**Kick-off: wheeled inspection patrol robot**

Substation operators want gauges read and hot joints found every day without sending a person round. We'll build an unattended outdoor robot that patrols paved paths and charges itself in a shelter. Plan on 100 a year.

**Job**
- Aim a zoom camera and a thermal camera (each 50 x 60 x 90 mm) together, all round, from 20° below level to 80° above. Allow 1 kg for a later sensor beside them.
- Run eight hours on a charge at 48 V, averaging 160 W.
- Drive at 1 m/s, climb 15° ramps and 30 mm kerbs, and clear 70 mm obstacles.
- Turn round in a 1.1 m aisle. Pass a shelter door 900 mm wide and 1.1 m high in any pose.
- Stop before a wheel drops into an open cable trench.

**Fixed neighbours**
- Navigation lidar: 103.3 mm across, 71.7 mm high, 1/4-20 thread, two pins 88.9 mm apart.
- Dock: two 10 mm shoes, 72 mm apart, 150 mm above the floor, 5 A. Docking error is ±20 mm sideways and ±8 mm in height.

**Conditions**
- IP55, -20 to +45 °C; the shelter stays above freezing.
- 80 kg, so that four people can lift it into a van.
- 200 N on the stop button; 100 N down on either camera's enclosure.
- No single fault may defeat the stop. Gaps that close at the camera head keep 25 mm for fingers (ISO 13854).
- Battery, fuses and boards change without removing the outer cover.

**Money and means**
Works cost €25,000 each; tooling €40,000 in all. We have machining, sheet-metal, welding and assembly shops. Regular suppliers cover castings of every kind, forgings, plastics moulding and forming, composites, extrusion, printing, rubber, springs, gears, coatings and electronics.

The designer's answer:

**Turning in a 1.1 m aisle**

The aisle settles the layout. With front steering only, a 400 mm wheelbase and 42° of lock, the turning centre lies 400 / tan 42° + 220 = 664 mm from the middle line. The outermost wheel then sweeps a circle of more than 2 m. Skid steering does turn on the spot, but it drags the tyres. I size the running gear for 100 kg, which is 245 N a wheel. At a friction of 0.8 each tyre resists with 196 N, 200 mm from the middle. The drives push at 288 mm, so each wheel needs 196 x 200 / 288 x 0.152 = 21 N m just to scrub round, and wheel odometry suffers at every turn.

So I steer and drive all four wheels. At 42° every axle points at the robot's middle and the tyres roll round it. The wings then sweep a circle of about 0.9 m.

Tyres of 304 mm suit the kerb. Over a 30 mm edge the wheel's lever is √(152² - 122²) = 91 mm, so 245 N takes 22 N m. If the stiff frame puts half the weight on one wheel, it takes 45 N m. A 15° ramp needs 254 N plus about 29 N of rolling drag, or 11 N m a wheel. A 200 W motor at 3,000 rpm gives 0.64 N m. Through 40:1 at 90% that is 23 N m continuous, with 45 N m at peak, and 75 rpm gives 1.19 m/s.

I leave out suspension. The paths are paved, and four sprung, steered corners would add mass that I don't have. The price is that one wheel may go light on a twisted surface.

**A corner that carries its own drive**

A motor in the chassis would need a jointed shaft through each steering axis. I put the gearmotor inside the hub instead. The road load mustn't pass through its reducer, so the hub runs on two 65 x 85 x 10 bearings on a turned aluminium carrier around the gearmotor. The tyre's mid-plane lies between them. The reducer's shaft floats in a splined steel flange and passes torque only. The bearings sit 0.05 mm tight in the aluminium hub. Aluminium outgrows steel by about 1 µm per kelvin on 85 mm, so the fit lasts to about 70 °C. At the loose end of R7, 0.023 mm, it lasts only to 43 °C; above that the retaining compound on the rings must hold them, which is to be tested.

The tyre runs 68 mm outside the kingpin. Steering a braked wheel takes 0.8 x 245 x 0.068 = 13 N m plus the twist of the contact patch. A bought worm servo gives 12 N m rated and 25 at peak, and holds without a brake. Half the robot's weight on one wheel would take 27, so that wheel must be free to roll as it steers. Its clutch slips at 35 N m, which a knock of 515 N on the tyre reaches, so the teeth are spared. Two 6003 bearings 103 mm apart carry the knuckle. The motor's 8 mm lead climbs through the hollow upper kingpin and arches under the wing to a gland, so steering only twists and bends a free length.

Bracket, arm and knuckle are milled from 6061. At 400 of each a year, forging dies would eat the tooling money. A bore through the heel of each bracket takes a 15 mm bar along each side, so four people get handles.

**Heavy things low, and a way in to them**

The chassis is a tub of 3 mm 5052, bent in one piece, with welded end walls and four bolted cross members that tie opposite corners together. A welded tube frame would need separate panels to be watertight. The lid, rear door and floor hatch each squeeze 3 mm foam down to 2 mm spacers, so the squeeze doesn't depend on the fitter.

The pack is 48 V, 30 Ah: 1,440 Wh, or 9 hours at 160 W. It weighs 14 kg and comes down on the floor hatch, mating with a floating plug as it goes up. A top hatch would mean lifting off the shell first. The power and control boards stand behind the rear door with their fuses; the pack carries its own. The door also carries two copper contacts, 56 x 28 mm, which catch the dock's shoes over their whole error.

The stop button opens a two-channel relay. One channel drops the drive contactor, the other the drivers' safe torque off; either stops the wheels and closes the spring-applied brakes. Either also cuts the head's motors, the second through a relay on the controller board.

Two range sensors under the nose look 36° down and outward into the wheel tracks, meeting the floor 520 mm ahead of the front axle. At a cautious friction of 0.7, a stop takes 1.19 x 0.1 + 1.19² / (2 x 0.7 x 9.81) = 0.22 m.

**A camera head that turns without end**

A tall mast would see over more, but the door is 1.1 m high and mass up there costs stability. A fixed 90 mm column and the head's neck put the tilt axis at 788 mm. Pointing nearly straight up, the head reaches about 965 mm.

The two cameras sit in separate housings on one shaft, so they always aim together. With the shaft they come to about 7.7 kg, which I estimate to act 28 mm from the axis: 2.1 N m. The extra 1 kg at the front adds 1.5. A direct motor would need a brake against this and against a leaning hand. A single-start worm with a 4.8° lead angle holds by itself. A 60-tooth wheel and a 2:1 belt make 120:1; at 42% efficiency, 6 N m takes 0.12 N m from a 0.4 N m stepper. Pan uses the same wheel, worm and motor, which keeps the parts list short. With 100 N on the middle of one housing, the shaft sees 100 x 66.5 mm at its bearing, about 3 MPa in a 30 mm tube with a 16 mm bore.

Pan leads cross a slip ring in the spindle. Tilt leads roll in loops inside the head and enter the hollow shaft, so no cable shows outside.

**What €40,000 of tooling buys**

Injection moulds for a 746 mm shell would take more than the whole sum. I thermoform the deck and wings in 3 mm ASA over two tools; one wing shape serves both sides. That asks for 3° of draft and open shapes. Head body and neck are sand-cast A356, since the body milled from solid would start as a block of over 9 kg. The camera housings are one extruded section, sawn and milled. The pedestal and the sun shields are laser-cut and bent. Fins and lidar collar are printed nylon.

Assembly runs from the welded, coated tub to the cross members and drivers, the corner brackets, each with a bench-built knuckle, drive and hub, the tray, then the lid with column and lidar. Shell and pedestal drop over the column, and the head is bolted on top. Boards, door and battery go in last and come out first.

**Against the brief**

- Aim: met. Pan is endless; tilt runs from -30° to +90°.
- Extra 1 kg: met, about 3.6 N m against 6. The sensor's 3 mm bracket goes under the two M4 screws of a sun shield, 196 mm apart, which are then 20 mm long. With its weight 40 mm out from the housing's wall, each screw on its 10 mm spacer takes 10 x 40 / (2 x 5) = 40 N.
- Eight hours: 9 by capacity when new. Aged to 80%, the pack gives 7.2, and less in frost: missed. A larger one has to be worked out. The 160 W average is to be tested.
- Speed: met, 1.19 m/s. Ramp: met, 11 N m of 23. Kerb: 22 N m of 45 when taken squarely. With half the weight on one wheel, 44.5 of 45 is too close on an assumed mass: the other wheels' push or a stronger drive has to be worked out; grip is to be tested.
- Clearance: met, 82 mm under the corner brackets.
- Aisle: met, 0.9 m. Door: met, about 775 mm wide at full lock and 965 mm high.
- Trench: forwards, met on paper, 0.22 m of 0.52, provided the centre of mass lies below 200 / 0.7 = 286 mm, or the rear wheels lift. Its height has to be worked out; wet braking is to be tested. Backwards and in tight turns, missed: no sensor looks down there, so the robot may reverse or spin only where no trench can be open. More range sensors must watch the ground behind and beside the wheels; their number and aim have to be worked out.
- Lidar: met, pins 88.9 mm apart. Cameras: met, on 62 x 98 mm sleds. Dock: met, the shoes sweep 50 x 26 mm of 56 x 28. The pedestal hides about 80° behind the lidar, which three rear sonars watch at short range.
- Mass: missed. My tally is 92 kg, 15% over, or 23 kg for each of four people. So a jack and trestles go with every robot. Before the lift, the jack raises it onto the trestles and the pack comes out: 92 - 14 = 78 kg, to be weighed with the stronger worm set and further sensors. The buyer has yet to say whether that will do; if not, 12 kg must go, plus whatever the larger pack and the other changes add.
- IP55 and temperature: to be tested.
- Stop button: met in its aluminium stiffener, about 104 MPa where 5052-H32 yields at 160; the plastic deck between stiffener and side walls is to be tested. Camera enclosure: met in the shaft, about 3 MPa. Pressed at the front edge of its sun shield with the cameras 19° down, 100 N x √(0.165² + 0.058²) m = 17.5 N m loads the worm set beyond its 10 N m peak: missed. With the cameras' weight, a stronger set must hold 17.5 + 3.6 = 21 N m, to be tested; it may need a larger head.
- Single fault: met in the circuit for wheels, steering and head, to be proved by test. The first channel alone, backed only by the controller, would leave the head's motors live after one welded contact. So the relay on the second channel breaks their supply too.
- Finger gap: met, and it sets the length of neck and spindle. With the cameras raised 50 to 60°, the housings' rear corners reach 157 mm below the tilt axis and pass the corners of the head's foot as the head pans. On a neck 30 mm shorter they would pass about level with its top, at about 10 mm. As built they pass at 788 - 157 = 631 mm, which is 28 mm above the foot's bolt heads. Over the tail plate the housings keep about 54 mm, and the wiper keeps 48 mm at -30°, where the shorter neck would leave 18.
- Service: met, though the robot must stand on trestles for the battery, and the low plugs of the head's board are hard to reach. Safe replugging is missed: the 60 A plugs of battery, contactor and drivers are alike and have no keys, so they can be swapped. Each must have its own keying; a keyed kind for 60 A and its room on the power board have to be worked out.
- Cost: not costed, so neither the €25,000 each nor the €40,000 of tooling is shown; quotes have to be added up before release. Formed plastic, sand castings, one extrusion and shared head drives serve it.

**Open points**

Four changes aren't in the model that follows, and its release waits for them:

- the trench sensors behind and beside the wheels
- the stronger worm set
- the keyed plugs
- the larger pack.

The buyer's answer on mass and the sums named above are also due first.

design.py (build123d, millimetres) builds the pieces and their assembly, and ends with product, the parts list, where each made piece names the folder of its shop programs. Its other words: bodies: what moves as one, the first standing still; joins: how the copies of a body hold; joints: a tree, each at 0 in the pose drawn; stops: copies that meet at the end of a range; couples: gears, screws, belts and cables; rolls: how it runs on the floor; springs: their two ends; cables: drawn only; order: each copy with the way it comes from, and how far; show: about six seconds of the product at work; along: threaded on before the wire is fixed; yearly: how many are made in a year; spec: the ratings, loads, sizes and flows of such a product; drives: what moves each axis; tools: tool points with their payload. Part 1 of 6:

FILE: design.py
"""Four-wheeled substation inspection robot: four steered and driven corners, a sealed chassis under a winged shell, a lidar and a pan-tilt head with two cameras."""

import functools
import math

from build123d import *


# ---------------------------------------------------------------- sizes
# Stance. The robot faces -y.
AXLE_Y, AXLE_Z, KINGPIN_X, WHEEL_OFFSET = 200, 152, 220, 68
STEER_RANGE, STEER_STOP = 42, 44
PAN_Y, PAN_POSE, TILT_BACK, TILT_Z, TILT_POSE = 38, 188, 22, 788, 15
TILT_DOWN, TILT_UP, TILT_OVERRUN, HALL_REACH = -30, 90, 3, 13  # a Hall switch sees the magnet so many degrees ahead

# Chassis
TUB_X, TUB_Y, TUB_LOW, TUB_SHEET = 146, 295, 100, 3
TUB_TOP, LEDGE_Y, LEDGE_LIP, WALL_FLANGE = 340, 140, 36, 32
PLATE_X, PLATE_TOP, NOTCH_X, NOTCH_Z = 148, 292, 105, 237
POST_X, POST_W, POST_T, POST_LOW, POST_TOP = 128, 24, 15, 238, 320
PIT_SHELF_X, PIT_SHELF_Z, PIT_TAB_AT, PIT_TAB, PIT_SENSOR = 66, 346, (47, -335), (36, 29), (36, 24, 20)
PIT_DIP, PIT_YAW = 36, 32  # each beam passes its notch and meets the floor in the wheel's track, 520 mm ahead of the axle; a stop takes 223
KEEL_X, KEEL_Y, KEEL_T = 88, 297, 12
MEMBER_T, MEMBER_TOP, MEMBER_SHIM, MEMBER_RAIL = 15, 263, 1, 26
RELIEF_DEPTH, LID_EAR_Y, CATCH, CATCH_Y = 8, 146, (20, 44, 3), 198
COVER_T, FOAM_T, FOAM_GAP, SPACER_D, LID_EAR_X = 5, 3, 2, 8, 180  # lid, door and hatch
DOOR_OPENING, DOOR_PLAN, DOOR_Z, DOOR_SCREW_X, DOOR_SCREW_ZS = (176, 176, 5), (216, 204, 8), 203, 100, (124, 203, 282)
HATCH_OPENING, HATCH_PLAN, HATCH_SCREW_X, HATCH_SCREW_YS = (206, 296, 10), (256, 364, 12), 118, (-110, 0, 110)
BLOCK_T, BLOCK_W, BLOCK_EDGE, BLOCK_LOW, BLOCK_TOP, GLAND_Z = 20, 22, 3, 226, 296, 282
TRAY_X, TRAY_FRONT, TRAY_REAR, TRAY_Z, THIN_SHEET = 100, -240, 184, 278, 2
PANEL_X, PANEL_LOW, PANEL_TOP, PANEL_SCREW_X, PANEL_SCREW_ZS = 90, 105, 292, 72, (111, 254)
FLOOR_Z, INNER_X, INNER_Y, TRAY_TOP = TUB_LOW + TUB_SHEET, TUB_X - TUB_SHEET, TUB_Y - TUB_SHEET, TRAY_Z + THIN_SHEET
LID_Z, LID_TOP, HATCH_Z, DOOR_Y = TUB_TOP + FOAM_GAP, TUB_TOP + FOAM_GAP + COVER_T, TUB_LOW - FOAM_GAP, TUB_Y + FOAM_GAP

# Electrics
BATTERY, BATTERY_SOCKET, BATTERY_FUSE, BATTERY_FUSE_AT, DRIVER = (200, 290, 165), (-68, 131, 140), (58, 13, 24), (10, 160), (120, 80, 28)
BATTERY_PLUG, BATTERY_PLUG_X, PLUG_NOSE, GUIDE_PIN, GUIDE_PIN_X = (74, 40, 34), -77, (24, 14, 13), (10, 30), 21
CONDUIT, CONDUIT_AT, CONDUIT_YS, CONDUIT_EAR = (15, 18.5), (-103, 162), (148, 240), 14  # bore and outside; it runs from the plug's hood through both rear members
COMPUTER, NETWORK_BOX, IMU = (140, 120, 46), (80, 56, 24), (36, 36, 20)
CONTACTOR, CONVERTER, SAFETY_RELAY, ISOLATOR, CHOPPER = (60, 50, 44), (50, 110, 30), (50, 44, 40), (36, 36, 40), (80, 60, 24)
DRIVER_Y, DRIVER_Z, LEAD_GLAND_Y, LEAD_GLAND_Z = 72, 175, 22, 276
COMPUTER_AT, SWITCH_AT, RADIO_AT, IMU_AT = (0, -170), (-55, -25), (55, -25), (72, 60)
REAR_BAY_Y, CONTACTOR_Z, CONVERTER_Z, RELAY_Z, ISOLATOR_AT, VENT_AT = 266, 246, 273, 307, (-124, 160), (124, 160)
CHOPPER_AT, RESET_AT, RELEASE_AT, RESET_BODY = (-88, 265), (124, 122), (-124, 122), 22
SHELL_SOCKET_Z, SHELL_SOCKET_X, COAX_X, COAX_D, ANGLE_PLUG, COAX_PLUG = 319, 56, 90, 6.35, (24, 26), (14, 14)  # each plug: how far out its elbow lies, and how long its tail is
CONTACT_X, CONTACT_Z, CONTACT, CONTACT_BLOCK = 36, 150, (56, 28, 4), (170, 44, 18)
BUSH_D, GLAND_HOLE, WHEEL_LEAD_D, HEAD_LEAD_D = 14, 12.5, 8, 4.8
LEAD_BEND, LEAD_ARCH, LEAD_BUSH = 8 * WHEEL_LEAD_D, (24, 358), (9, 17.5, 13, 0.5)  # the arch's reach and height; the bush's bore, length, flange and flange thickness
GLANDS = {12: (15, 6.5, 22), 16: (19, 10, 25)}  # across flats, largest cable, height
ENTRY_D, ENTRY_Y, ENTRY_CABLES = 32, -80, {1: 3, 2: 3, 3: 4.8}
BOARD_T, BOARD_CORNER, PLUG_H, STANDOFF = 1.6, 3, 6, 8
POWER_BOARD, CONTROL_BOARD, HEAD_BOARD = (170, 84), (130, 84), (80, 84)
POWER_BOARD_Z, CONTROL_BOARD_Z, BOARD_MARGIN, POLE_PITCH = 160, 246, 5, 7.2  # XT60
POWER_PLUGS = {"battery": (-60, 33), "charger": (-30, 33), "isolator": (-11, 27), "converter": (8, 33), "contactor": (52, 33),
               "right drivers": (-62, -32), "monitor": (-43, -32), "controller": (-28, -32), "network": (-4, -32), "computer": (20, -32), "left drivers": (58, -32)}
CONTROL_PLUGS = {"supply": (-42, 35), "relay": (-27, 35), "coil": (-10, 35), "torque off": (4, 35), "pit sensors": (18, 35), "left drivers": (44, 35), "monitor": (-58, 4), "release": (-58, -12), "battery": (57, 12), "imu": (57, -8),
                 "right drivers": (-46, -35), "sonars": (-24, -35), "lamp": (-6, -35), "computer": (12, -35), "head": (32, -35)}
HEAD_PLUGS = {"slip ring": (-12, -35), "pan encoder": (8, -35), "pan motor": (22, -35), "tilt motor": (-20, 35), "thermal": (-2, 35), "zoom": (16, 35), "tilt encoder": (-34, -8), "down limit": (35, -24), "wiper": (35, -7), "light": (35, 9), "up limit": (35, 23)}

# Shell
SHELL_T, SHELL_LOW, SHELL_DRAFT, SHELL_EDGE = 3, 296, 3, 6
NOSE_Y, NOSE_X, WAIST_X, WAIST_Y, DECK_Z = 373, 157, 203, 150, 421
DECK_CREST = [(371, 333, 10), (336, 376, 90), (215, 416, 330), (130, DECK_Z, 600)]
WING_ARCH = [(0, 294, 25), (125, 388, 170), (291, 388, 150), (384, 282)]
WING_PLAN = [(247, 0, 15), (303, 115, 200), (310, 320, 70), (262, 366, 70), (140, 371)]
LIP_NOTCH_X, LIP_NOTCH_W, LIP_NOTCH_TOP, LIP_NOTCH_R, LIP_MOUTH_R, WING_LOW = 67, 50, 312, 2, 4, 294
SONAR_X, SONAR_Z, SONAR_D, SONAR_FACE = 126, 314, 22, 26
SHELL_SCREW_Y, SHELL_SCREW_Z, WING_SCREW_YS, WING_SCREW_Z, SLEEVE_HOLE = 118, 318, (180, 255), 366, 8.5
PEDESTAL_Z, TAIL_T, PEDESTAL_GAP = 574, 5, 1.2
COLUMN_TOP = PEDESTAL_Z - TAIL_T
PEDESTAL_TOP, PEDESTAL_FOOT = [(83, -34), (83, 62), (50, 194)], [(100, -130), (100, -6), (47, 206)]
TAIL = [(82, -37, 3), (83.5, 40, 20), (133, 160, 2), (50, 194, 5)]
LAMP_Z, LAMP_D, LAMP_HOLE = 519, 54, 30
FIN_X, FIN_Y, FIN_TOP, WHIP_L = 112, 286, 476, 184
STOP_HOLE, FIN_CABLE_HOLE, FIN_SCREW_X, STIFFENER = 22, 12, 14, (280, 44, 12)
FIN_TIP, FEED_NOSE, FEED_SLEEVE, FEED_L, LAMP_BACK, LAMP_PLUG_L = 11, 6, (12, 32), 54, 28, 14
LIDAR_Y, LIDAR_Z, LIDAR_D, LIDAR_H, LIDAR_PINS = -212, 425, 103.3, 71.7, 88.9  # Velodyne puck base: 1/4-20 and two 5/32 inch pins
LIDAR_BANDS, LIDAR_WEB, LIDAR_POST_BORE = (18, 58), 9.5, 38
COLLAR_D, COLLAR_BORE, COLLAR_TOP, DUCT_W, DUCT_END = 112, 105, 434, 72, -116
DECK_OPENING, DECK_CABLE_HOLE, DECK_SLOT = (132, 132, 12), 40, 18
COLUMN_D, COLUMN_WALL, FLANGE_W, FLANGE_T, HEAD_BOLT, CABLE_WAY = 90, 4, 124, 8, 54, 60
REGISTER, COLUMN_DOWEL_X, POST_DOWEL_X = (90.4, 2), 56, 25

# Corner. x runs outward from the kingpin, z is the height above the floor.
BRACKET_BACK, BRACKET_W, BRACKET_SHOULDER, BRACKET_FACE, ARM_NOSE = TUB_X - KINGPIN_X, 120, -35, -20, 25
BRACKET_LOW, LOWER_ARM_TOP, UPPER_ARM_LOW, UPPER_ARM_TOP, BRACKET_TOP, BRACKET_HEEL = 82, 100, 193, 208, 212, 14
UPPER_ARM_W, BAY_BACK, BAY_W, BAY_CORNER = 90, -48, 82, 10.5
RECESSES, RECESS_AT, HEEL_HOLE = ((22, 92, 4, 7), (12, 80, 7, 5.5)), (BRACKET_BACK + 20, 156), 16  # each recess: width, height, depth, corner
CORNER_BOLT_Y, CORNER_BOLT_ZS, CORNER_DOWEL_Z, DOWEL_PLAY, BLOCK_PASS = 28, (122, 168), 145, 0.04, 1
KNUCKLE_T, KNUCKLE_W, KNUCKLE_LOW, KNUCKLE_STEP, KNUCKLE_TOP, KNUCKLE_FOOT_W = 34, 62, 103, 114, 186, 56
KINGPIN_D, KINGPIN_COLLAR, KINGPIN_FLANGE, KINGPIN_FLANGE_T, KINGPIN_BORE, KINGPIN_RELIEF = 17, 22, 46, 5, 10, 29
DRIVE_END_D, DRIVE_END_FLATS, FLATS_LOW, DRIVE_END_TOP, PRESS, LEAD_SLOT = 16, 13.96, 232, 252, 0.04, 10
CLAMP_D, CLAMP_H, CLAMP_SLIT, PINCH_AT = 36, 12, 1.5, (5, 13, 247)
SERVO_LOW, SERVO_TOP, SERVO_BACK, SERVO_NOSE, SERVO_W, SERVO_HUB, SERVO_PLUG = 212, 240, -47, 29, 54, 26, (18, 4)
SERVO_CENTRES, SERVO_WHEEL, SERVO_SPUR, SERVO_SPUR_ANGLE = 30, (48, 10), (6, 30), 130  # wheel of 45 teeth, module 1, on a 15 mm worm; pitch circles of the 5:1 spur stage
SERVO_FLANGE, SERVO_FLANGE_TOP, SERVO_MOTOR_D, SERVO_MOTOR_L = (58, 9), 257, 54, 32
SERVO_WORM_Z, SERVO_MOTOR_FACE = (SERVO_LOW + SERVO_TOP) / 2, SERVO_W / 2 + SERVO_FLANGE[1]

# Wheel. z runs outward along the axle from the kingpin.
TYRE_D, TYRE_W, CROWN_R, CROWN_SLOPE, TREAD_PITCHES, TREAD_DEPTH = 2 * AXLE_Z, 57, 47, 23, 36, 3
BEAD_D, BEAD_W, RIM_D, RIM_LIP, RIM_BORE = 203, 36, 213, 4, 184  # 57-203 bead seat
INNER_WEB, OUTER_WEB, VALVE_D, BEAD_SQUEEZE = 7, 4, 12, 0.5
CAP_D, CAP_TOP, CAP_SHEET, CAP_EDGE = 153, 108, 1.5, 15
CAP_THREAD, CAP_SEAT, CAP_RELIEF, CAP_RING = 24, 95, (21.7, 3), (30, 56, 2)  # M24 x 1.5; the ring's body, flange and flange thickness
CARRIER_D, CARRIER_PILOT, CARRIER_END, HUB_LOW, HUB_END, HUB_D, HUB_FLANGE = 80, 57, 86, 38, 88, 100, 124
HUB_BEARING_ZS, CIRCLIP_T, CIRCLIP_GROOVE = (48, 70), 2.5, 62  # DIN 471 65
GEAR_D, GEAR_FACE, GEAR_PILOT, GEAR_SHAFT, MOTOR_FACE, MOTOR_TAIL, WHEEL_RATIO = 52, 80, 26, 16, 33, -17, 40
SPLINE, DRIVE_FLANGE_T, SHAFT_TIP = (6, 13, 3.5), 4, CAP_TOP - CAP_SHEET - 1  # ISO 14 spline 6 x 13 x 16, 65 MPa on its flanks at 45 N m: teeth, root and tooth width

# Head. x looks along the lenses, y runs along the tilt shaft.
BASE_W, BASE_CORNER, BASE_TOP, NECK_FLANGE_TOP, NECK_TOP, NECK_D, NECK_WALL, NECK_PILOT = 134, 14, 587, 597, 683.5, 116, 6, 112  # so high that the housings' rear corners pass 28 mm above the foot's bolts (ISO 13854, fingers)
RIB_X, RIB_T, CAST_DRAFT, CAST_FILLET = 18, 6, 1, 2.5
BODY_X, BODY_L, BODY_W, BODY_LOW, BODY_TOP, BODY_CORNER, BODY_EDGE, BODY_WALL = -12, 144, 150, 694, TILT_Z + 65, 24, 18, 5
PAD_D, PAD_Y, PAD_Z, HEAD_LID_T, HEAD_LID_POCKET, GASKET_SHEET, FLAT_GASKET = 118, 84, 691, 8, 3, 1.2, 1
HEAD_FOAM_T, HEAD_SPACER = 1.5, (4.3, 6)  # the lid's gasket when free; bore and outside of the spacers that limit its squeeze
CAP_FLANGE_D, CAP_FLANGE_T, CAP_PILOT, CAP_INNER_Y, PAN_HUB_D, PAN_HUB_LOW, PAN_HUB_TOP = 112, 6, 92, 68, 60, 635, 703
SHAFT_D, SHAFT_BORE, SHAFT_COLLAR, SHAFT_END, SPINDLE_FOOT, SPINDLE_TOP, HEAD_KEY = 30, 16, 34, 125, 56, 738, (8, 5, 16)
POD_HUB_END, SHAFT_SHIM, NUT_WAY, END_COVER = 116, 0.5, 48, (52, 7)
MODULE, TEETH, WORM_D, WORM_L, WHEEL_W, WHEEL_HUB, WHEEL_D, BACKLASH = 1.25, 60, 15, 28, 12, 42, 78.8, 0.03
WORM_X, WORM_FOOT, CHEEK_IN, CHEEK_OUT, CHEEK_TOP, WORM_END = -45.1, 22, 23, 32, 18, 52
SEAT_FLOOR, DISC_SPRING, SPRING_ROOM = 30, (9.2, 18, 0.45), 0.7  # DIN 2093 C 18, 1.05 high when free: 185 N in this room
STEPPER_AT, STEPPER_W, STEPPER_L, MOTOR_PLATE_T, PULLEY_TEETH, ENCODER_T = (-54, 36.5), 35, 52, 3, (40, 20), 10
STOP_R, STOP_SLOT_DEPTH, WORM_NECK, GROOVE_ROOT, STEPPER_SHAFT, BELT_W = 33, 5, 11, 0.85, 20, 6
LEAD, LEAD_ANGLE = math.pi * MODULE, math.degrees(math.atan(MODULE / WORM_D))
WHEEL_PITCH_R = MODULE * TEETH / 2 / math.cos(math.radians(LEAD_ANGLE))
PULLEY_LOW, BELT_LOW = MOTOR_PLATE_T + 1, MOTOR_PLATE_T + 9.5
HOUSING_Y, HOUSING_L, HOUSING_W, HOUSING_LOW, HOUSING_TOP, HOUSING_WALL, HOUSING_BAND = 138, 248, 86, -81, 65, 3, 8
HOUSING_AHEAD, HOUSING_DROP = 11, 18  # from the tilt axis, so that housings and shields pass the tail plate at 25 mm or more (ISO 13854, fingers)
END_CAP_T, WINDOW_Z, WINDOW_D, WINDOW_SEAT, APERTURE_D, GLASS_T, LIGHT_Z, LIGHT_WINDOW = 8, -24, 46, 48, 38, 3, 38, (38, 28)
HUB_BOSS_D, HUB_DISC_D, HUB_DISC_T, HUB_NOSE, HUB_SCREW_R = 44, 78, 4, 7.5, 27
SHIELD_Y, SHIELD_FRONT, SHIELD_REAR, SHIELD_TOP, SHIELD_SCREW_X = 190, 154, -137, 76, 98
WIPER_Z, WIPER_L, WIPER_PARK, WIPER_LIFT, WIPER_HOLE, WIPER_POST, WIPER_ARM_T = -66, 62, 35, 3, 5.5, (10, 16, 25), 3
ARM_PIVOT, BLADE_PIVOT, ARM_TAIL_Z, BLADE_L, HOLDER = (4, 24), (41, 14), 20, 42, (6, 36, 6)
WIPER_SEAT, FORK_FLOOR, ARM_SWING, SPRING_AT, ARM_SPRING, ARM_SPRING_FREE = 7, 17.6, 12, (-3.5, 12), (0.5, 5, 5), 12.5  # the spring's wire, diameter and coils; 5.4 N, and 1.1 N on the blade
CAMERA, SLED_W, SLED_L = (50, 60, 90), 62, 98
BOARD_BRACKET_X, HEAD_BOARD_AT, BREATHER_AT, SOCKET_D, HEAD_PLUG_L = 52, (-8, BODY_TOP - 55), (-48, 44), 16, 53
CUP_D, CUP_BORE, CUP_DEPTH, CUP_FLOOR, CUP_FLANGE, SOCKET_PASS, SOCKET_NUT_ROOM = 44, 40, 60, 3, (58, 4), 28, 3
LUG_X, LUG_Y, LUG_W, LUG_TOP, TIE_AT, TIE_W = 41, 50, 12, BODY_TOP - 5, (5 - TILT_BACK, -32.5), 18
LOOP_BACK, LOOP_LOW, LOOP_REACH, LOOP_LANES = -TILT_BACK - 39, TILT_Z + 32, 33, {"thermal": -26, "zoom": -31, "light": -36, "wiper": -39}

# Standard parts: bore, outside, width
BEARINGS = {"6813": (65, 85, 10), "6003": (17, 35, 10), "6806": (30, 42, 7), "698": (8, 19, 6)}
SEAT_PRESS, KEY_DEPTH, HUB_KEYWAY = 0.02, 3, 2.3  # N7 seats; DIN 6885 depths in shaft and hub
HUB_SEAT_PRESS = 0.05  # R7 in the aluminium wheel hubs: tight up to 68 C; the rings go in warm with retaining compound, and have C4 play for the frost
HUB_SEAL, PAN_SEAL, TILT_SEAL = (80, 95, 8), (60, 75, 8), (40, 52, 7)
O_RINGS = {"Pilot ring": (88, 2), "Hub ring": (40, 2), "Neck ring": (116, 3), "Column ring": (64, 6), "Wiper ring": (5, 1.5)}  # bore, cord
RING_GROOVE, NECK_GROOVE, WIPER_GROOVE, COLUMN_RING_ROOM = (1.6, 2.7), (2.3, 4), (2, 7.5), 77  # depth and width; each ring is squeezed by about a fifth
PITCH = {2.5: 0.45, 3: 0.5, 4: 0.7, 5: 0.8, 6: 1, 6.35: 1.27, 8: 1.25, 12: 1.5, 16: 1.5, 24: 1.5}
CLEAR = {2.5: 2.9, 3: 3.4, 4: 4.5, 5: 5.5, 6: 6.6, 6.35: 7, 8: 9}
HEAD_D = {2.5: 4.5, 3: 5.5, 4: 7, 5: 8.5, 6: 10, 6.35: 9.5, 8: 13}
KEY_SIZE = {2.5: 2, 3: 2.5, 4: 3, 5: 4, 6: 5, 6.35: 4.8, 8: 6}
COUNTERBORE = {3: 6.5, 4: 8, 5: 10, 6: 11, 8: 15}
CLINCH = {4: (5.4, 7.9), 5: (6.4, 8.7)}
STANDOFF_D, TAPPING_D, TAPPING_PILOT, LEAD_IN = 4.2, 3.5, 2.8, 0.5

X, Y, Z = Vector(1, 0, 0), Vector(0, 1, 0), Vector(0, 0, 1)
ON, UNDER = (Align.CENTER, Align.CENTER, Align.MIN), (Align.CENTER, Align.CENTER, Align.MAX)
SIDES = (1, -1)


# ---------------------------------------------------------------- sketches and holes
def tan(degrees):
    return math.tan(math.radians(degrees))


def polar(r, degrees):
    return r * math.cos(math.radians(degrees)), r * math.sin(math.radians(degrees))


def circle_of(d, count, first=0):
    return [polar(d / 2, first + 360 * k / count) for k in range(count)]


def four(x, y):
    return [(x, y), (-x, y), (-x, -y), (x, -y)]


def two(x, y=0):
    return [(x, y), (-x, y)]


def with_mirror(points):
    """The points, then their mirror images across the second axis, in the order that closes the figure."""
    return points + [(-p[0], *p[1:]) for p in reversed(points) if p[0]]


def swapped(points):
    return [(p[1], p[0], *p[2:]) for p in points]


def outline(points, plane=Plane.XY):
    """A face through corner points. A third number rounds that corner, or chamfers it if negative."""
    if sum(a[0] * b[1] - a[1] * b[0] for a, b in zip(points, points[1:] + points[:1])) < 0:
        points = points[::-1]
    spots, corners, edges = [Vector(*p[:2]) for p in points], [], []
    for k, here in enumerate(spots):
        back, on = (spots[k - 1] - here).normalized(), (spots[(k + 1) % len(spots)] - here).normalized()
        size, half = (*points[k], 0)[2], math.radians(back.get_angle(on)) / 2
        cut = size / math.tan(half) if size > 0 else -size
        corners.append((here + back * cut, here + (back + on).normalized() * (size / math.sin(half) - size) if size > 0 else None, here + on * cut))
    for k, (start, middle, end) in enumerate(corners):
        if (start - corners[k - 1][2]).length > 1e-6:
            edges.append(Edge.make_line(corners[k - 1][2], start))
        if (end - start).length > 1e-6:
            edges.append(Edge.make_line(start, end) if middle is None else Edge.make_three_point_arc(start, middle, end))
    return Face(Wire(edges)).transform_shape(plane.reverse_transform)


def shifted(points, by, closed=False):
    """The line through the points, moved to its left, with its radii grown or shrunk to suit."""
    spots, moved, last = [Vector(*p[:2]) for p in points], [], len(points) - 1
    for k, here in enumerate(spots):
        before = (here - spots[k - 1] if k or closed else spots[1] - here).normalized()
        after = (spots[(k + 1) % len(spots)] - here).normalized() if k < last or closed else before
        spot = here + Z.cross(before + after) * (by / (1 + before.dot(after)))
        moved.append((spot.X, spot.Y, *[r - math.copysign(1, before.cross(after).Z) * by for r in points[k][2:]]))
    return moved


def folded(points, thickness, plane):
    """The section of a bent sheet: one face follows the points, the metal lies to their left."""
    return outline(points + shifted(points, thickness)[::-1], plane)


def turned(points):
    """The half section of a round piece, from (radius, z) points."""
    return outline(points, Plane.XZ)


def bearing_seat(size):
    """Diameter and width of a bearing's seat."""
    return BEARINGS[size][1] - SEAT_PRESS, BEARINGS[size][2]


def frame(origin, normal=Z, x=None):
    return Location(Plane(origin, x_dir=x or (Y if abs(Vector(normal).X) > 0.7 else X), z_dir=normal))


def pattern(place, spots):
    """Places of holes or screws on a plane; their z points out of the work."""
    return [place * Pos(*spot) for spot in spots]


def raised(places, by):
    return [place * Pos(0, 0, by) for place in places]


def reversed_at(places, depth):
    """The same holes, seen from the far face that lies so deep."""
    return [place * Pos(0, 0, -depth) * Rot(180, 0, 0) for place in places]


def holes(places, d, depth, start=0):
    with Locations(*raised(places, -start)):
        Cylinder(d / 2, depth, align=UNDER, mode=Mode.SUBTRACT)


def tapped(places, d, depth, start=0):
    """Blind threads, with the drilled hole that goes on beneath them."""
    holes(places, d, depth, start)
    holes(places, round(d - PITCH[d], 1), depth + math.ceil(3 * PITCH[d]), start)


def seats(places, d, depth):
    """Bores for bearings, seals and spigots, with a lead-in."""
    holes(places, d, depth)
    with Locations(*places):
        Cone(d / 2, d / 2 + LEAD_IN, LEAD_IN, align=UNDER, mode=Mode.SUBTRACT)


def counterbored(places, d, depth, above):
    holes(places, CLEAR[d], depth)
    holes(places, COUNTERBORE[d], above, -above)


def countersunk(places, d, depth):
    holes(places, CLEAR[d], depth)
    with Locations(*places):
        Cone(d / 2, 1.12 * d, 0.62 * d, align=UNDER, mode=Mode.SUBTRACT)


def ring_groove(d, z):
    """The groove for a 2 mm O-ring in a spigot of that diameter."""
    depth, width = RING_GROOVE
    revolve(turned([(d / 2 - depth, z - width / 2), (d / 2, z - width / 2), (d / 2, z + width / 2), (d / 2 - depth, z + width / 2)]), Axis.Z, mode=Mode.SUBTRACT)


def threads(places, d, depth, start=0, male=False, pitch=None):
    return [{"male": male, "d": d, "pitch": pitch or PITCH[d], "from": tuple(a.position), "to": tuple(b.position)} for a, b in zip(raised(places, -start), raised(places, -start - depth))]


def keyway(place, key, depth):
    """A round-ended seat for a parallel key whose length lies along the place's x."""
    with BuildSketch(place) as seat:
        SlotOverall(key[2], key[0])
    extrude(seat.sketch, -depth, mode=Mode.SUBTRACT)


# ---------------------------------------------------------------- frames and hole patterns
CORNERS = {name: Pos(x * KINGPIN_X, y * AXLE_Y, 0) * Rot(0, 0, 90 - 90 * x) for name, x, y in (("front left", 1, -1), ("front right", -1, -1), ("rear left", 1, 1), ("rear right", -1, 1))}
AXLE = frame((0, 0, AXLE_Z), X)
PAN_BASE = Pos(0, PAN_Y, 0)
HEAD = PAN_BASE * Rot(0, 0, PAN_POSE)
TILT = Pos(-TILT_BACK, 0, TILT_Z) * Rot(0, -TILT_POSE, 0)
PAN_DRIVE = Pos(0, 0, PAN_HUB_TOP + WORM_FOOT)
TILT_DRIVE = frame((-TILT_BACK, CAP_INNER_Y - WORM_FOOT, TILT_Z), -Y, -Z)
STOP_SLOT_ANGLE = (TILT_DOWN + TILT_UP) / 2 - 90
TILT_CAPS = [TILT_DRIVE * Pos(0, 0, -WORM_FOOT), frame((-TILT_BACK, -CAP_INNER_Y, TILT_Z), Y, -Z) * Rot(0, 0, -2 * STOP_SLOT_ANGLE)]
HALF_TURNS = [Rot(0, 0, 0), Rot(0, 0, 180)]


def in_corners(places):
    return [corner * place for corner in CORNERS.values() for place in places]


def both_ends(places):
    return [turn * place for turn in HALF_TURNS for place in places]


def on_side_wall(y, z):
    """A place on the outside of the shell's side wall, on the +x side."""
    taper = (WAIST_X - NOSE_X) / (NOSE_Y - WAIST_Y) * (abs(y) > WAIST_Y)
    lean = tan(SHELL_DRAFT) * math.hypot(1, taper)
    x = WAIST_X - taper * (abs(y) - WAIST_Y) - lean * (z - SHELL_LOW)
    return frame((x, y, z), Vector(1, math.copysign(taper, y), lean), Vector(-math.copysign(taper, y), 1, 0))


SLOPE = (DECK_CREST[2][1] - DECK_CREST[1][1]) / (DECK_CREST[1][0] - DECK_CREST[2][0])
SLOPE_Z = DECK_CREST[1][1] + SLOPE * (DECK_CREST[1][0] - FIN_Y)
ON_SLOPE = frame((0, 0, 0), (0, SLOPE, 1))
STOP_PLACE = Pos(0, FIN_Y, SLOPE_Z) * ON_SLOPE
FIN_PLACES = [Pos(side * FIN_X, FIN_Y, SLOPE_Z) for side in SIDES]
FIN_SCREWS = reversed_at(pattern(ON_SLOPE, two(FIN_SCREW_X)), SHELL_T)
LIP_LEAN = (NOSE_Y - DECK_CREST[0][0]) / (DECK_CREST[0][1] - SHELL_LOW)
SONARS = pattern(frame((0, LIP_LEAN * (SONAR_Z - SHELL_LOW) - NOSE_Y, SONAR_Z), (0, -1, LIP_LEAN)), [(-SONAR_X, 0), (0, 0), (SONAR_X, 0)])
SHELL_SCREWS = [on_side_wall(side * SHELL_SCREW_Y, SHELL_SCREW_Z) for side in SIDES]
WING_SCREWS = [on_side_wall(side * y, WING_SCREW_Z) for side in SIDES for y in WING_SCREW_YS]
FRONT_LEAN = (PEDESTAL_TOP[0][1] - PEDESTAL_FOOT[0][1]) / (PEDESTAL_Z - DECK_Z)
BACK_LEAN = (PEDESTAL_FOOT[2][1] - PEDESTAL_TOP[2][1]) / (PEDESTAL_Z - DECK_Z)
LAMP_PLACE = frame((0, PEDESTAL_FOOT[0][1] + FRONT_LEAN * (LAMP_Z - DECK_Z), LAMP_Z), (0, -1, FRONT_LEAN))

FRONT_WALL, REAR_WALL = frame((0, -TUB_Y, 0), -Y), frame((0, INNER_Y, 0), -Y)
PLATE_STUDS = pattern(FRONT_WALL, two(110, 130) + two(80, 262))
POST_SCREW_ZS, EAR_SCREW_ZS = (245, 269), (281, 310)
POST_SCREWS = pattern(frame((0, -10, 0), -Y), [(0, z) for z in POST_SCREW_ZS])
POST_PLACES = [Pos(side * POST_X, -TUB_Y, 0) for side in SIDES]
EAR_SCREWS = [pattern(frame((side * POST_W / 2, -6, 0), side * X, side * Y), [(0, z) for z in EAR_SCREW_ZS]) for side in SIDES]
PIT_TABS = [Pos(side * PIT_TAB_AT[0], PIT_TAB_AT[1], PIT_SHELF_Z) * Rot(0, 0, side * PIT_YAW) for side in SIDES]
PIT_PLACES = [tab * Rot(PIT_DIP, 0, 0) * frame((0, PIT_SENSOR[1] / 2 - PIT_TAB[1], -THIN_SHEET), -Z) for tab in PIT_TABS]  # each looks along its y
JUNCTION, JUNCTION_PLACE, JUNCTION_LEAD_Z = (58, 26, 20), Pos(0, -331, 288), 301
JUNCTION_SCREWS, JUNCTION_BUSH = pattern(frame((0, 0, 0), -Z), four(21, 8)), [frame((0, -TUB_Y - POST_T - THIN_SHEET, JUNCTION_LEAD_Z), Y)]
RELIEF_PLACES = both_ends([Pos(0, side * (LEDGE_Y + TUB_SHEET / 2), TUB_TOP - RELIEF_DEPTH) for side in SIDES])
SHELL_SOCKETS, COAX_SOCKETS = [reversed_at(pattern(REAR_WALL, two(x, SHELL_SOCKET_Z)), TUB_SHEET) for x in (SHELL_SOCKET_X, COAX_X)]
RESET_PLACE, RELEASE_PLACE = reversed_at(pattern(REAR_WALL, [RESET_AT, RELEASE_AT]), TUB_SHEET)
MEMBER_YS = [end * (AXLE_Y + side * CORNER_BOLT_Y) for end in SIDES for side in SIDES]
KEEL_SCREW_X, MOUNT_X = 60, 82
KEEL_SCREWS = pattern(frame((0, max(MEMBER_YS), TUB_LOW - KEEL_T), -Z), two(KEEL_SCREW_X))
CATCH_PIVOT = [frame((0, CATCH_Y, TUB_LOW - KEEL_T - CATCH[2]), -Z)]
DOOR_FACE, HATCH_FACE = frame((0, TUB_Y, DOOR_Z), Y), frame((0, 0, TUB_LOW), -Z)
DOOR_NUTS = pattern(REAR_WALL, [spot for z in DOOR_SCREW_ZS for spot in two(DOOR_SCREW_X, z)])
HATCH_NUTS = pattern(Pos(0, 0, FLOOR_Z), [spot for y in HATCH_SCREW_YS for spot in two(HATCH_SCREW_X, y)])
HATCH_THREADS = pattern(Pos(0, 0, FLOOR_Z), four(KEEL_SCREW_X, AXLE_Y - CORNER_BOLT_Y))
BATTERY_SCREWS = pattern(frame((0, 0, HATCH_Z - COVER_T), -Z), four(BATTERY[0] / 2 - 20, BATTERY[1] / 2 - 20))
FUSE_SCREWS = pattern(frame((BATTERY_FUSE_AT[0], BATTERY[1] / 2, BATTERY_FUSE_AT[1]), Y), two(BATTERY_FUSE[0] / 2 - 7))
MOUNTS = pattern(Pos(0, 0, MEMBER_TOP), two(MOUNT_X, min(MEMBER_YS)) + two(MOUNT_X, AXLE_Y - CORNER_BOLT_Y))
PANEL_Y = max(MEMBER_YS) + MEMBER_T / 2
PANEL_SCREW_SPOTS = [spot for z in PANEL_SCREW_ZS for spot in two(PANEL_SCREW_X, z)]
PANEL_SCREWS = pattern(frame((0, PANEL_Y + THIN_SHEET, 0), Y, -X), PANEL_SCREW_SPOTS)
PLUG_PLATE_Y = AXLE_Y - CORNER_BOLT_Y - MEMBER_T / 2 - TUB_SHEET
PLUG_PLATE_FACE, POST_SPOTS = frame((0, PLUG_PLATE_Y, 0), -Y), [(0, PANEL_SCREW_ZS[0]), (0, CONDUIT_AT[1])]
PLUG_PLATE_SCREWS = pattern(PLUG_PLATE_FACE, [(-PANEL_SCREW_X, PANEL_SCREW_ZS[0]), *POST_SPOTS])
BATTERY_PLUG_SCREWS = reversed_at(pattern(PLUG_PLATE_FACE * Pos(BATTERY_SOCKET[0], CONDUIT_AT[1] - 4), two(16)), TUB_SHEET)
POWER_BOARD_PLACE, CONTROL_BOARD_PLACE = [frame((0, PANEL_Y + STANDOFF, z), Y) for z in (POWER_BOARD_Z, CONTROL_BOARD_Z)]
LEDGE_NUTS = pattern(frame((0, 0, TUB_TOP - TUB_SHEET), -Z), four(170, 110))
WALL_NUTS = pattern(frame((0, 0, TUB_TOP - TUB_SHEET), -Z), four(110, TUB_Y - WALL_FLANGE + 11))
LID_NUTS = LEDGE_NUTS + WALL_NUTS
COLUMN_SCREWS = pattern(PAN_BASE * frame((0, 0, LID_Z), -Z), four(HEAD_BOLT, HEAD_BOLT))
LIDAR_POST_SCREWS = pattern(frame((0, 0, 0), -Z), circle_of(50, 3, 90))
COLUMN_DOWELS, POST_DOWELS = [pattern(frame((0, 0, 0), -Z), two(x)) for x in (COLUMN_DOWEL_X, POST_DOWEL_X)]
ENTRY_SPOTS = circle_of(18, 4)
LIDAR_POST_PLACE, COLUMN_PLACE = Pos(0, LIDAR_Y, LID_TOP), Pos(0, PAN_Y, LID_TOP)
DRIVER_PLACES = both_ends([frame((INNER_X, side * DRIVER_Y, DRIVER_Z), -X, -Y) for side in SIDES])
LEAD_GLANDS = both_ends([frame((TUB_X, side * LEAD_GLAND_Y, LEAD_GLAND_Z), X) for side in SIDES])
TRAY_UNITS = {"Computer": (COMPUTER, COMPUTER_AT), "Ethernet switch": (NETWORK_BOX, SWITCH_AT), "Radio": (NETWORK_BOX, RADIO_AT), "Inertial unit": (IMU, IMU_AT)}
CHOPPER_PLACE = frame((INNER_X, *CHOPPER_AT), -X)
WALL_UNITS = {"Contactor": (CONTACTOR, frame((INNER_X, REAR_BAY_Y, CONTACTOR_Z), -X, Z)), "Safety relay": (SAFETY_RELAY, frame((INNER_X, REAR_BAY_Y, RELAY_Z), -X)),
              "Converter": (CONVERTER, frame((-INNER_X, REAR_BAY_Y, CONVERTER_Z), X))}
CONTACT_BLOCK_PLACE = frame((0, DOOR_Y + COVER_T, CONTACT_Z), Y)
CONTACT_BLOCK_SCREWS = pattern(frame((0, 0, 0), -Z), two(CONTACT_BLOCK[0] / 2 - 9))
CONTACT_PLACES = pattern(Pos(0, 0, CONTACT_BLOCK[2]), two(CONTACT_X))
CONTACT_SCREWS = pattern(Pos(0, 0, CONTACT[2]), two(CONTACT[0] / 2 - 10))


def feet(size):
    """The two screws into the underside of a boxed unit."""
    return pattern(frame((0, 0, 0), -Z), [(side * (size[0] / 2 - 8), side * (size[1] / 2 - 8)) for side in SIDES])


def board_holes(size):
    """A screw in each corner; a long board has two more, under its middle plugs."""
    x, y = size[0] / 2 - BOARD_MARGIN, size[1] / 2 - BOARD_MARGIN
    return four(x, y) + [(-10, y), (10, -y)] * (size[0] > 150)


def cover_screws(nuts):
    """The screws of a cover, from the places of their threads inside the tub."""
    return reversed_at(nuts, TUB_SHEET + FOAM_GAP + COVER_T)


def within(place, places):
    return [place * other for other in places]


CORNER_BOLTS = pattern(frame((BAY_BACK - 9, 0, 0), X), [spot for z in CORNER_BOLT_ZS for spot in two(CORNER_BOLT_Y, z)])
CORNER_DOWELS = pattern(frame((BRACKET_BACK, 0, 0), X), two(CORNER_BOLT_Y, CORNER_DOWEL_Z))
ARM_SCREWS = pattern(Pos(0, 0, UPPER_ARM_TOP - 6.5), swapped(two(35, -56) + two(20, -56)))
ARM_DOWELS = pattern(Pos(0, 0, UPPER_ARM_LOW), swapped(two(24, -66)))
STEER_STOP_SCREW = [Pos(-(KNUCKLE_T + HEAD_D[8]) / 2 / math.cos(math.radians(STEER_STOP)), 0, LOWER_ARM_TOP)]
SERVO_SCREWS = pattern(Pos(-SERVO_CENTRES, 0, SERVO_TOP), four(13, 22.5))
SERVO_MOTOR_X, SERVO_MOTOR_Z = [worm + rise for worm, rise in zip((-SERVO_CENTRES, SERVO_WORM_Z), polar(sum(SERVO_SPUR) / 2, SERVO_SPUR_ANGLE))]
KINGPIN_SCREWS = pattern(Pos(0, 0, KNUCKLE_TOP + KINGPIN_FLANGE_T), four(8, 16))
KINGPIN_MOUTHS = [Pos(0, 0, DRIVE_END_TOP), frame((0, 0, KNUCKLE_TOP - 5), -Z)]
BLOCK_SCREWS = pattern(frame((BRACKET_BACK - TUB_SHEET, 0, 0), -X, -Y), [(0, 238), (0, 262)])
BLOCK_GLAND = [frame((BRACKET_BACK + BLOCK_T, 0, GLAND_Z), X)]
CARRIER_SCREWS = pattern(frame((0, 0, -KNUCKLE_T / 2), -Z), four(23.5, 23.5))
GEAR_SCREWS = pattern(Pos(0, 0, CARRIER_END), circle_of(42, 4, 45))
DRIVE_FLANGE_SCREWS = pattern(Pos(0, 0, HUB_END + DRIVE_FLANGE_T), circle_of(92.5, 6))
WHEEL_BOLTS = pattern(Pos(0, 0, WHEEL_OFFSET + OUTER_WEB), circle_of(112, 6, 30))
RIM_SCREWS = pattern(Pos(0, 0, WHEEL_OFFSET + OUTER_WEB), circle_of(164, 6, 20))
VALVE_HOLE = pattern(Pos(0, 0, WHEEL_OFFSET + OUTER_WEB), [polar(70, -80)])
CAP_SKIN = [(CAP_D / 2, WHEEL_OFFSET + OUTER_WEB + 1), (CAP_D / 2 - 2, CAP_TOP, CAP_EDGE), (0, CAP_TOP)]
PINCH_SCREW = [frame(PINCH_AT, X)]

HEAD_BOLTS = pattern(Pos(0, 0, NECK_FLANGE_TOP), four(HEAD_BOLT, HEAD_BOLT))
SPINDLE_SCREWS = pattern(frame((0, 0, PEDESTAL_Z + 6), -Z), circle_of(44, 4, 45))
SLIP_RING_SCREWS = pattern(Pos(0, 0, SPINDLE_TOP + 2), circle_of(23, 3, 60))
CAP_DEPTH = PAD_Y + CAP_FLANGE_T - CAP_INNER_Y
PAN_HUB_DEPTH = PAN_HUB_TOP - PAD_Z + CAP_FLANGE_T
WORM_FOOT_SPOTS, ENCODER_SPOTS, FLANGE_CIRCLE = swapped(two(10, -39)), swapped(two(26)), 103
CAP_FACE, PAN_HUB_FACE = frame((0, 0, -CAP_DEPTH), -Z), frame((0, 0, -PAN_HUB_DEPTH), -Z)
CAP_SCREWS, PAN_HUB_SCREWS = pattern(CAP_FACE, circle_of(FLANGE_CIRCLE, 6)), pattern(PAN_HUB_FACE, circle_of(FLANGE_CIRCLE, 6, 30))
CAP_FOOT_SCREWS, PAN_FOOT_SCREWS = [raised(pattern(face, WORM_FOOT_SPOTS), -4.5) for face in (CAP_FACE, PAN_HUB_FACE)]
CAP_RING_Z, PAN_RING_Z, HUB_RING_Z = -11, -8, HOUSING_Y - HOUSING_W / 2 + HOUSING_BAND / 2
BREATHER, SOCKET_PLACE = [frame((*BREATHER_AT, BODY_LOW), -Z)], frame((0, 0, PEDESTAL_Z - CUP_DEPTH), -Z)
CUP_SCREWS = pattern(frame((0, 0, PEDESTAL_Z - CUP_FLANGE[1]), -Z), circle_of(51, 4))
ENCODER_SCREWS = pattern(Pos(0, 0, 4.5), ENCODER_SPOTS)
WORM_WHEEL_KEY = frame((SHAFT_D / 2, 0, -3), X, Z)
SHAFT_KEYS = [frame((SHAFT_D / 2, 0, z), X, Z) for z in (CAP_INNER_Y - WORM_FOOT + 3, POD_HUB_END - 12, 12 - POD_HUB_END)]
MAGNET_PLACE, CABLE_SLOT_PLACE, CABLE_SLOT = frame((SHAFT_COLLAR / 2, 0, 5 - CAP_INNER_Y), X), frame((SHAFT_COLLAR / 2, 0, -33), X, Z), (13, 0, 28)
LIMIT_ANGLES = [STOP_SLOT_ANGLE + 180 + side * ((TILT_UP - TILT_DOWN) / 2 + 1 + HALL_REACH) for side in SIDES]
LIMIT_PLACES = [Rot(0, 0, angle) for angle in LIMIT_ANGLES]
LIMIT_SCREW = [Pos(36, 0, 7)]
WORM_AXIS = Pos(WORM_X, 0, 0) * Rot(-90, 0, 0)
WORM_JOURNALS = (SEAT_FLOOR - SPRING_ROOM - BEARINGS["698"][2], -CHEEK_OUT)
PLATE_TURNS = {"pan": 0, "tilt": 180}
STEPPER_AXES = {axis: frame((WORM_X + polar(STEPPER_AT[0] - WORM_X, turn)[0], -CHEEK_OUT, STEPPER_AT[1]), -Y) for axis, turn in PLATE_TURNS.items()}
STEPPER_SCREWS = pattern(Pos(0, 0, MOTOR_PLATE_T), four(13, 13))  # NEMA 14
MOTOR_PLATE_SCREWS = pattern(frame((WORM_X, -CHEEK_OUT - MOTOR_PLATE_T, 0), -Y), two(6, -16) + [(0, 14.5)])
RING_ARM_SCREWS = pattern(Pos(WORM_X, (CHEEK_IN + CHEEK_OUT) / 2, CHEEK_TOP), two(8.5))
HEAD_SPACER_PLACES = pattern(Pos(-TILT_BACK, 0, BODY_TOP), four(42, PAD_Y - 6))
HEAD_LID_SCREWS = raised(HEAD_SPACER_PLACES, FLAT_GASKET + 3.5)
BOARD_BRACKET_SCREWS = pattern(Pos(LUG_X, HEAD_BOARD_AT[0], LUG_TOP + THIN_SHEET), swapped(two(LUG_Y)))
HEAD_BOARD_PLACE = frame((BOARD_BRACKET_X + THIN_SHEET - STANDOFF, *HEAD_BOARD_AT), -X, -Y)
HUB_FACE = frame((0, 0, HOUSING_Y - HOUSING_W / 2 - HUB_DISC_T), -Z)
HUB_SCREWS, TILT_STOP_SCREW = pattern(HUB_FACE, [(STOP_R, 0), *swapped(two(HUB_SCREW_R))]), pattern(HUB_FACE, [(-STOP_R, 0)])
SHAFT_IN_HOUSING = Pos(-HOUSING_AHEAD, 0, HOUSING_DROP)
END_COVER_PLACE, HUB_SEAT = [SHAFT_IN_HOUSING * frame((0, side * HOUSING_W / 2, 0), side * Y) for side in SIDES]
ALONG_SHAFT = [frame((0, 0, 0), side * Y) for side in SIDES]
HUB_THREADS = within(SHAFT_IN_HOUSING * ALONG_SHAFT[0] * Pos(0, 0, -HOUSING_Y), HUB_SCREWS + TILT_STOP_SCREW)
HOUSINGS = TILT * SHAFT_IN_HOUSING.inverse()
HOUSING_PLACES = [Pos(0, HOUSING_Y, 0), Pos(0, -HOUSING_Y, 0) * Rot(0, 0, 180)]
HOUSING_MIDDLE = (HOUSING_LOW + HOUSING_TOP) / 2
END_SCREW_SPOTS = two(HOUSING_W / 2 - 5, HOUSING_LOW + 5) + two(HOUSING_W / 2 - 4, HOUSING_MIDDLE) + two(HOUSING_W / 2 - 5, HOUSING_TOP - 5)
END_SCREWS = pattern(Pos(0, 0, END_CAP_T - 3.5), END_SCREW_SPOTS)
HOUSING_ENDS = [frame((end * HOUSING_L / 2, 0, 0), end * X, end * Y) for end in SIDES]
SHIELD_SCREWS = pattern(frame((0, HOUSING_W / 2, 0), Y), two(SHIELD_SCREW_X))
SHIELD_GAPS = (SHIELD_TOP - THIN_SHEET - HOUSING_TOP, SHIELD_Y - THIN_SHEET - HOUSING_Y - HOUSING_W / 2)
SHIELD_BUFFERS = (pattern(frame((0, -25, HOUSING_TOP), -Z), two(60)), [frame((0, HOUSING_W / 2, HOUSING_LOW + 20), -Y)])
CAP_BACK = frame((0, 0, 0), -Z, -X)
SLED_SCREWS, LIGHT_SCREWS, WIPER_SCREWS = pattern(CAP_BACK, two(26, WINDOW_Z)), pattern(CAP_BACK, two(25, LIGHT_Z)), pattern(CAP_BACK, two(13, WIPER_Z))
WIPER_RING_SEAT = pattern(CAP_BACK, [(0, WIPER_Z)])
SLED_TOP = WINDOW_Z - CAMERA[1] / 2
CAMERA_SCREWS = pattern(frame((0, SLED_TOP, 0), -Y), [(16, -58), (-16, -86)])
WIPER_PLACE = Pos(0, WIPER_Z, END_CAP_T) * Rot(0, 0, -WIPER_PARK)
ARM_PIN, BLADE_PIN = [frame((width / 2, *pivot), X) for width, pivot in ((WIPER_POST[0], ARM_PIVOT), (HOLDER[0], BLADE_PIVOT))]
WIPER_SET_SCREW = [frame((0, -7, WIPER_LIFT + 4), -Y)]

# ---------------------------------------------------------------- chassis
def make_tub():
    """Floor and side walls in one bent sheet. Amidships each wall has a ledge for the lid and a lip for the shell."""
    bend = 2 * TUB_SHEET
    lip = [on_side_wall(0, z) * Pos(0, 0, -SHELL_T) for z in (TUB_TOP, TUB_TOP - LEDGE_LIP)]
    ledge = [(INNER_X, TUB_TOP - 20), (INNER_X, TUB_TOP, bend), (lip[0].position.X, TUB_TOP, bend), (lip[1].position.X, lip[1].position.Z)]
    with BuildPart() as tub:
        extrude(folded(with_mirror([(-TUB_X, TUB_TOP), (-TUB_X, TUB_LOW, bend)]), TUB_SHEET, Plane.XZ), TUB_Y, both=True)
        with Locations((0, 0, TUB_TOP - bend)):
            Box(3 * TUB_X, 2 * LEDGE_Y, bend, align=ON, mode=Mode.SUBTRACT)
        with Locations(*RELIEF_PLACES[:2]):
            Box(3 * TUB_X, TUB_SHEET, RELIEF_DEPTH, align=ON, mode=Mode.SUBTRACT)  # bend reliefs; a patch is welded into each
        for side in SIDES:
            extrude(folded([(side * p[0], *p[1:]) for p in ledge], -side * TUB_SHEET, Plane.XZ), LEDGE_Y, both=True)
        holes(in_corners(CORNER_BOLTS), CLEAR[8], 25)
        holes(in_corners(CORNER_DOWELS), CLEAR[6], TUB_SHEET)
        holes(in_corners(BLOCK_SCREWS), CLEAR[4], TUB_SHEET)
        holes(in_corners(BLOCK_GLAND), BUSH_D, BLOCK_T + TUB_SHEET)
        holes(LEAD_GLANDS, SOCKET_D + 0.4, TUB_SHEET)
        holes([foot for place in DRIVER_PLACES for foot in within(place, feet(DRIVER))], CLEAR[4], TUB_SHEET, -TUB_SHEET)
        for size, place in (*WALL_UNITS.values(), (CHOPPER, CHOPPER_PLACE)):
            holes(within(place, feet(size)), CLEAR[4], TUB_SHEET, -TUB_SHEET)
        with BuildSketch(HATCH_FACE):
            RectangleRounded(*HATCH_OPENING)
        extrude(amount=-TUB_SHEET, mode=Mode.SUBTRACT)
        holes(both_ends(KEEL_SCREWS), CLEAR[5], TUB_SHEET, KEEL_T)
        holes(HATCH_THREADS, CLEAR[5], TUB_SHEET)
        holes(LEDGE_NUTS + HATCH_NUTS, CLINCH[5][0], TUB_SHEET)
        holes(both_ends(SHELL_SCREWS), CLINCH[5][0], 2 * TUB_SHEET, SHELL_T - 1)
    return tub.part


def make_relief_patch():
    """Closes a bend relief, and carries the lid's seal from the wall's edge out to the ledge."""
    with BuildPart() as patch:
        with Locations(((INNER_X + LID_EAR_X) / 2, 0, 0)):
            Box(LID_EAR_X - INNER_X, TUB_SHEET, RELIEF_DEPTH, align=ON)
    return patch.part


def end_wall(end):
    """An end wall with its top flange, cut to the inside of the tub."""
    section = [(end * TUB_Y, FLOOR_Z), (end * TUB_Y, TUB_TOP, 2 * TUB_SHEET), (end * (TUB_Y - WALL_FLANGE), TUB_TOP)]
    with BuildPart() as wall:
        extrude(folded(section, end * TUB_SHEET, Plane.YZ), INNER_X, both=True)
        fillet(wall.edges().filter_by(Axis.Y).group_by(Axis.Z)[0], TUB_SHEET)
        holes([nut for nut in WALL_NUTS if nut.position.Y * end > 0], CLINCH[5][0], TUB_SHEET)
    return wall.part


def make_front_wall():
    with BuildPart() as wall:
        add(end_wall(-1))
        holes(PLATE_STUDS, CLEAR[5], TUB_SHEET)
        holes([screw for post in POST_PLACES for screw in within(post, POST_SCREWS)], CLINCH[5][0], 15)
    return wall.part


def make_rear_wall():
    with BuildPart() as wall:
        add(end_wall(1))
        with BuildSketch(DOOR_FACE):
            RectangleRounded(*DOOR_OPENING)
        extrude(amount=-TUB_SHEET, mode=Mode.SUBTRACT)
        holes(DOOR_NUTS, CLINCH[5][0], TUB_SHEET)
        holes(pattern(REAR_WALL, [ISOLATOR_AT]), STOP_HOLE + 0.4, TUB_SHEET)
        holes(pattern(REAR_WALL, [VENT_AT]), GLAND_HOLE, TUB_SHEET)
        holes([*SHELL_SOCKETS, RESET_PLACE, RELEASE_PLACE], SOCKET_D + 0.4, TUB_SHEET)
        holes(COAX_SOCKETS, COAX_D + 0.35, TUB_SHEET)
    return wall.part


def cover_plate(face, plan, nuts):
    with BuildPart() as plate:
        with BuildSketch(face * Pos(0, 0, FOAM_GAP)):
            RectangleRounded(*plan)
        extrude(amount=COVER_T)
        holes(cover_screws(nuts), CLEAR[5], COVER_T)
    return plate.part


def foam_gasket(face, plan, opening, nuts):
    """Its cover squeezes it by a third, then seats on the spacers that lie in its holes."""
    with BuildPart() as gasket:
        with BuildSketch(face):
            add(plan)
            RectangleRounded(*opening, mode=Mode.SUBTRACT)
        extrude(amount=FOAM_T)
        holes(cover_screws(nuts), SPACER_D + 0.5, COVER_T + FOAM_GAP)
    return gasket.part


def make_door():
    """Opens on the two boards with their fuses and plugs, and carries the charging contacts."""
    with BuildPart() as door:
        add(cover_plate(DOOR_FACE, DOOR_PLAN, DOOR_NUTS))
        holes(within(CONTACT_BLOCK_PLACE, CONTACT_BLOCK_SCREWS), CLEAR[5], COVER_T, -COVER_T)
        holes(within(CONTACT_BLOCK_PLACE, CONTACT_PLACES), BUSH_D, COVER_T, CONTACT_BLOCK[2])
    return door.part


def make_door_gasket():
    return foam_gasket(DOOR_FACE, RectangleRounded(*DOOR_PLAN), DOOR_OPENING, DOOR_NUTS)


def make_hatch():
    """The battery stands on it and comes down with it; gasket and spacers are stuck to it."""
    with BuildPart() as hatch:
        add(cover_plate(HATCH_FACE, HATCH_PLAN, HATCH_NUTS + HATCH_THREADS))
        holes(BATTERY_SCREWS, CLEAR[5], COVER_T)
    return hatch.part


def make_hatch_gasket():
    return foam_gasket(HATCH_FACE, RectangleRounded(*HATCH_PLAN), HATCH_OPENING, HATCH_NUTS + HATCH_THREADS)


def make_hatch_catch():
    """Reaches under the hatch. The four long screws lower the pack onto both catches; they are turned aside once a jack has it."""
    width, length, thickness = CATCH
    with BuildPart() as catch:
        with BuildSketch(CATCH_PIVOT[0]):
            with Locations((0, (length - width) / 2)):
                SlotOverall(length, width, 90)
        extrude(amount=-thickness)
        holes(CATCH_PIVOT, CLEAR[5], thickness)
    return catch.part


def make_front_plate():
    shape = with_mirror([(PLATE_X, TUB_LOW, 1), (PLATE_X, NOTCH_Z, 1), (NOTCH_X, NOTCH_Z, 1), (NOTCH_X, PLATE_TOP, 2)])
    with BuildPart() as plate:
        extrude(outline(shape, Plane(FRONT_WALL)), TUB_SHEET)
    return plate.part


def make_nose_post():
    with BuildPart() as post:
        with Locations((0, -POST_T / 2, POST_LOW)):
            Box(POST_W, POST_T, POST_TOP - POST_LOW, align=ON)
        counterbored(POST_SCREWS, 5, 10, POST_T - 10)
        holes(EAR_SCREWS[0], 4, POST_W)
    return post.part


def make_sensor_bracket():
    """The strip under the nose: an ear at each post, a shelf whose two tongues aim the pit sensors through the notches of the lip, and a tab for their junction box."""
    t, half, back, low = THIN_SHEET, POST_X + POST_W / 2 + THIN_SHEET, -TUB_Y - POST_T - THIN_SHEET, EAR_SCREW_ZS[0] - 6
    with BuildPart() as bracket:
        plan = [(-half, -TUB_Y - 1), (-half, back - t, 2 * t), (half, back - t, 2 * t), (half, -TUB_Y - 1)]
        extrude(folded(plan, t, Plane.XY.offset(low)), POST_TOP - low)
        extrude(folded([(back, POST_TOP), (back, PIT_SHELF_Z, 2 * t), (back - 3 * t, PIT_SHELF_Z)], t, Plane.YZ), PIT_SHELF_X, both=True)
        roots = [tuple((PIT_TABS[0] * Pos(side * PIT_TAB[0] / 2, 2 * t)).position)[:2] for side in SIDES]
        extrude(outline(with_mirror([(PIT_SHELF_X, back - 3 * t), (PIT_SHELF_X, roots[0][1]), *roots]), Plane.XY.offset(PIT_SHELF_Z)), -t)
        for tongue in PIT_TABS:
            extrude(tongue * folded([(2 * t, 0), (0, 0, 2 * t), polar(PIT_TAB[1], 180 + PIT_DIP)], t, Plane.YZ), PIT_TAB[0] / 2, both=True)
        tab = JUNCTION_PLACE.position.Z - t
        with Locations((0, back, low)):
            Box(90, 4 * t, tab + 3 * t - low, align=ON, mode=Mode.SUBTRACT)
        extrude(folded([(JUNCTION_PLACE.position.Y - JUNCTION[1] / 2, tab), (back, tab, 2 * t), (back, tab + 3 * t)], t, Plane.YZ), 42, both=True)
        holes(within(JUNCTION_PLACE, JUNCTION_SCREWS), CLEAR[3], t, -t)
        holes(JUNCTION_BUSH, BUSH_D, t)
        for post, screws in zip(POST_PLACES, EAR_SCREWS):
            holes(within(post, screws), CLEAR[4], t, -t)
        holes([foot for place in PIT_PLACES for foot in within(place, feet(PIT_SENSOR))], CLEAR[4], t, -t)
    return bracket.part
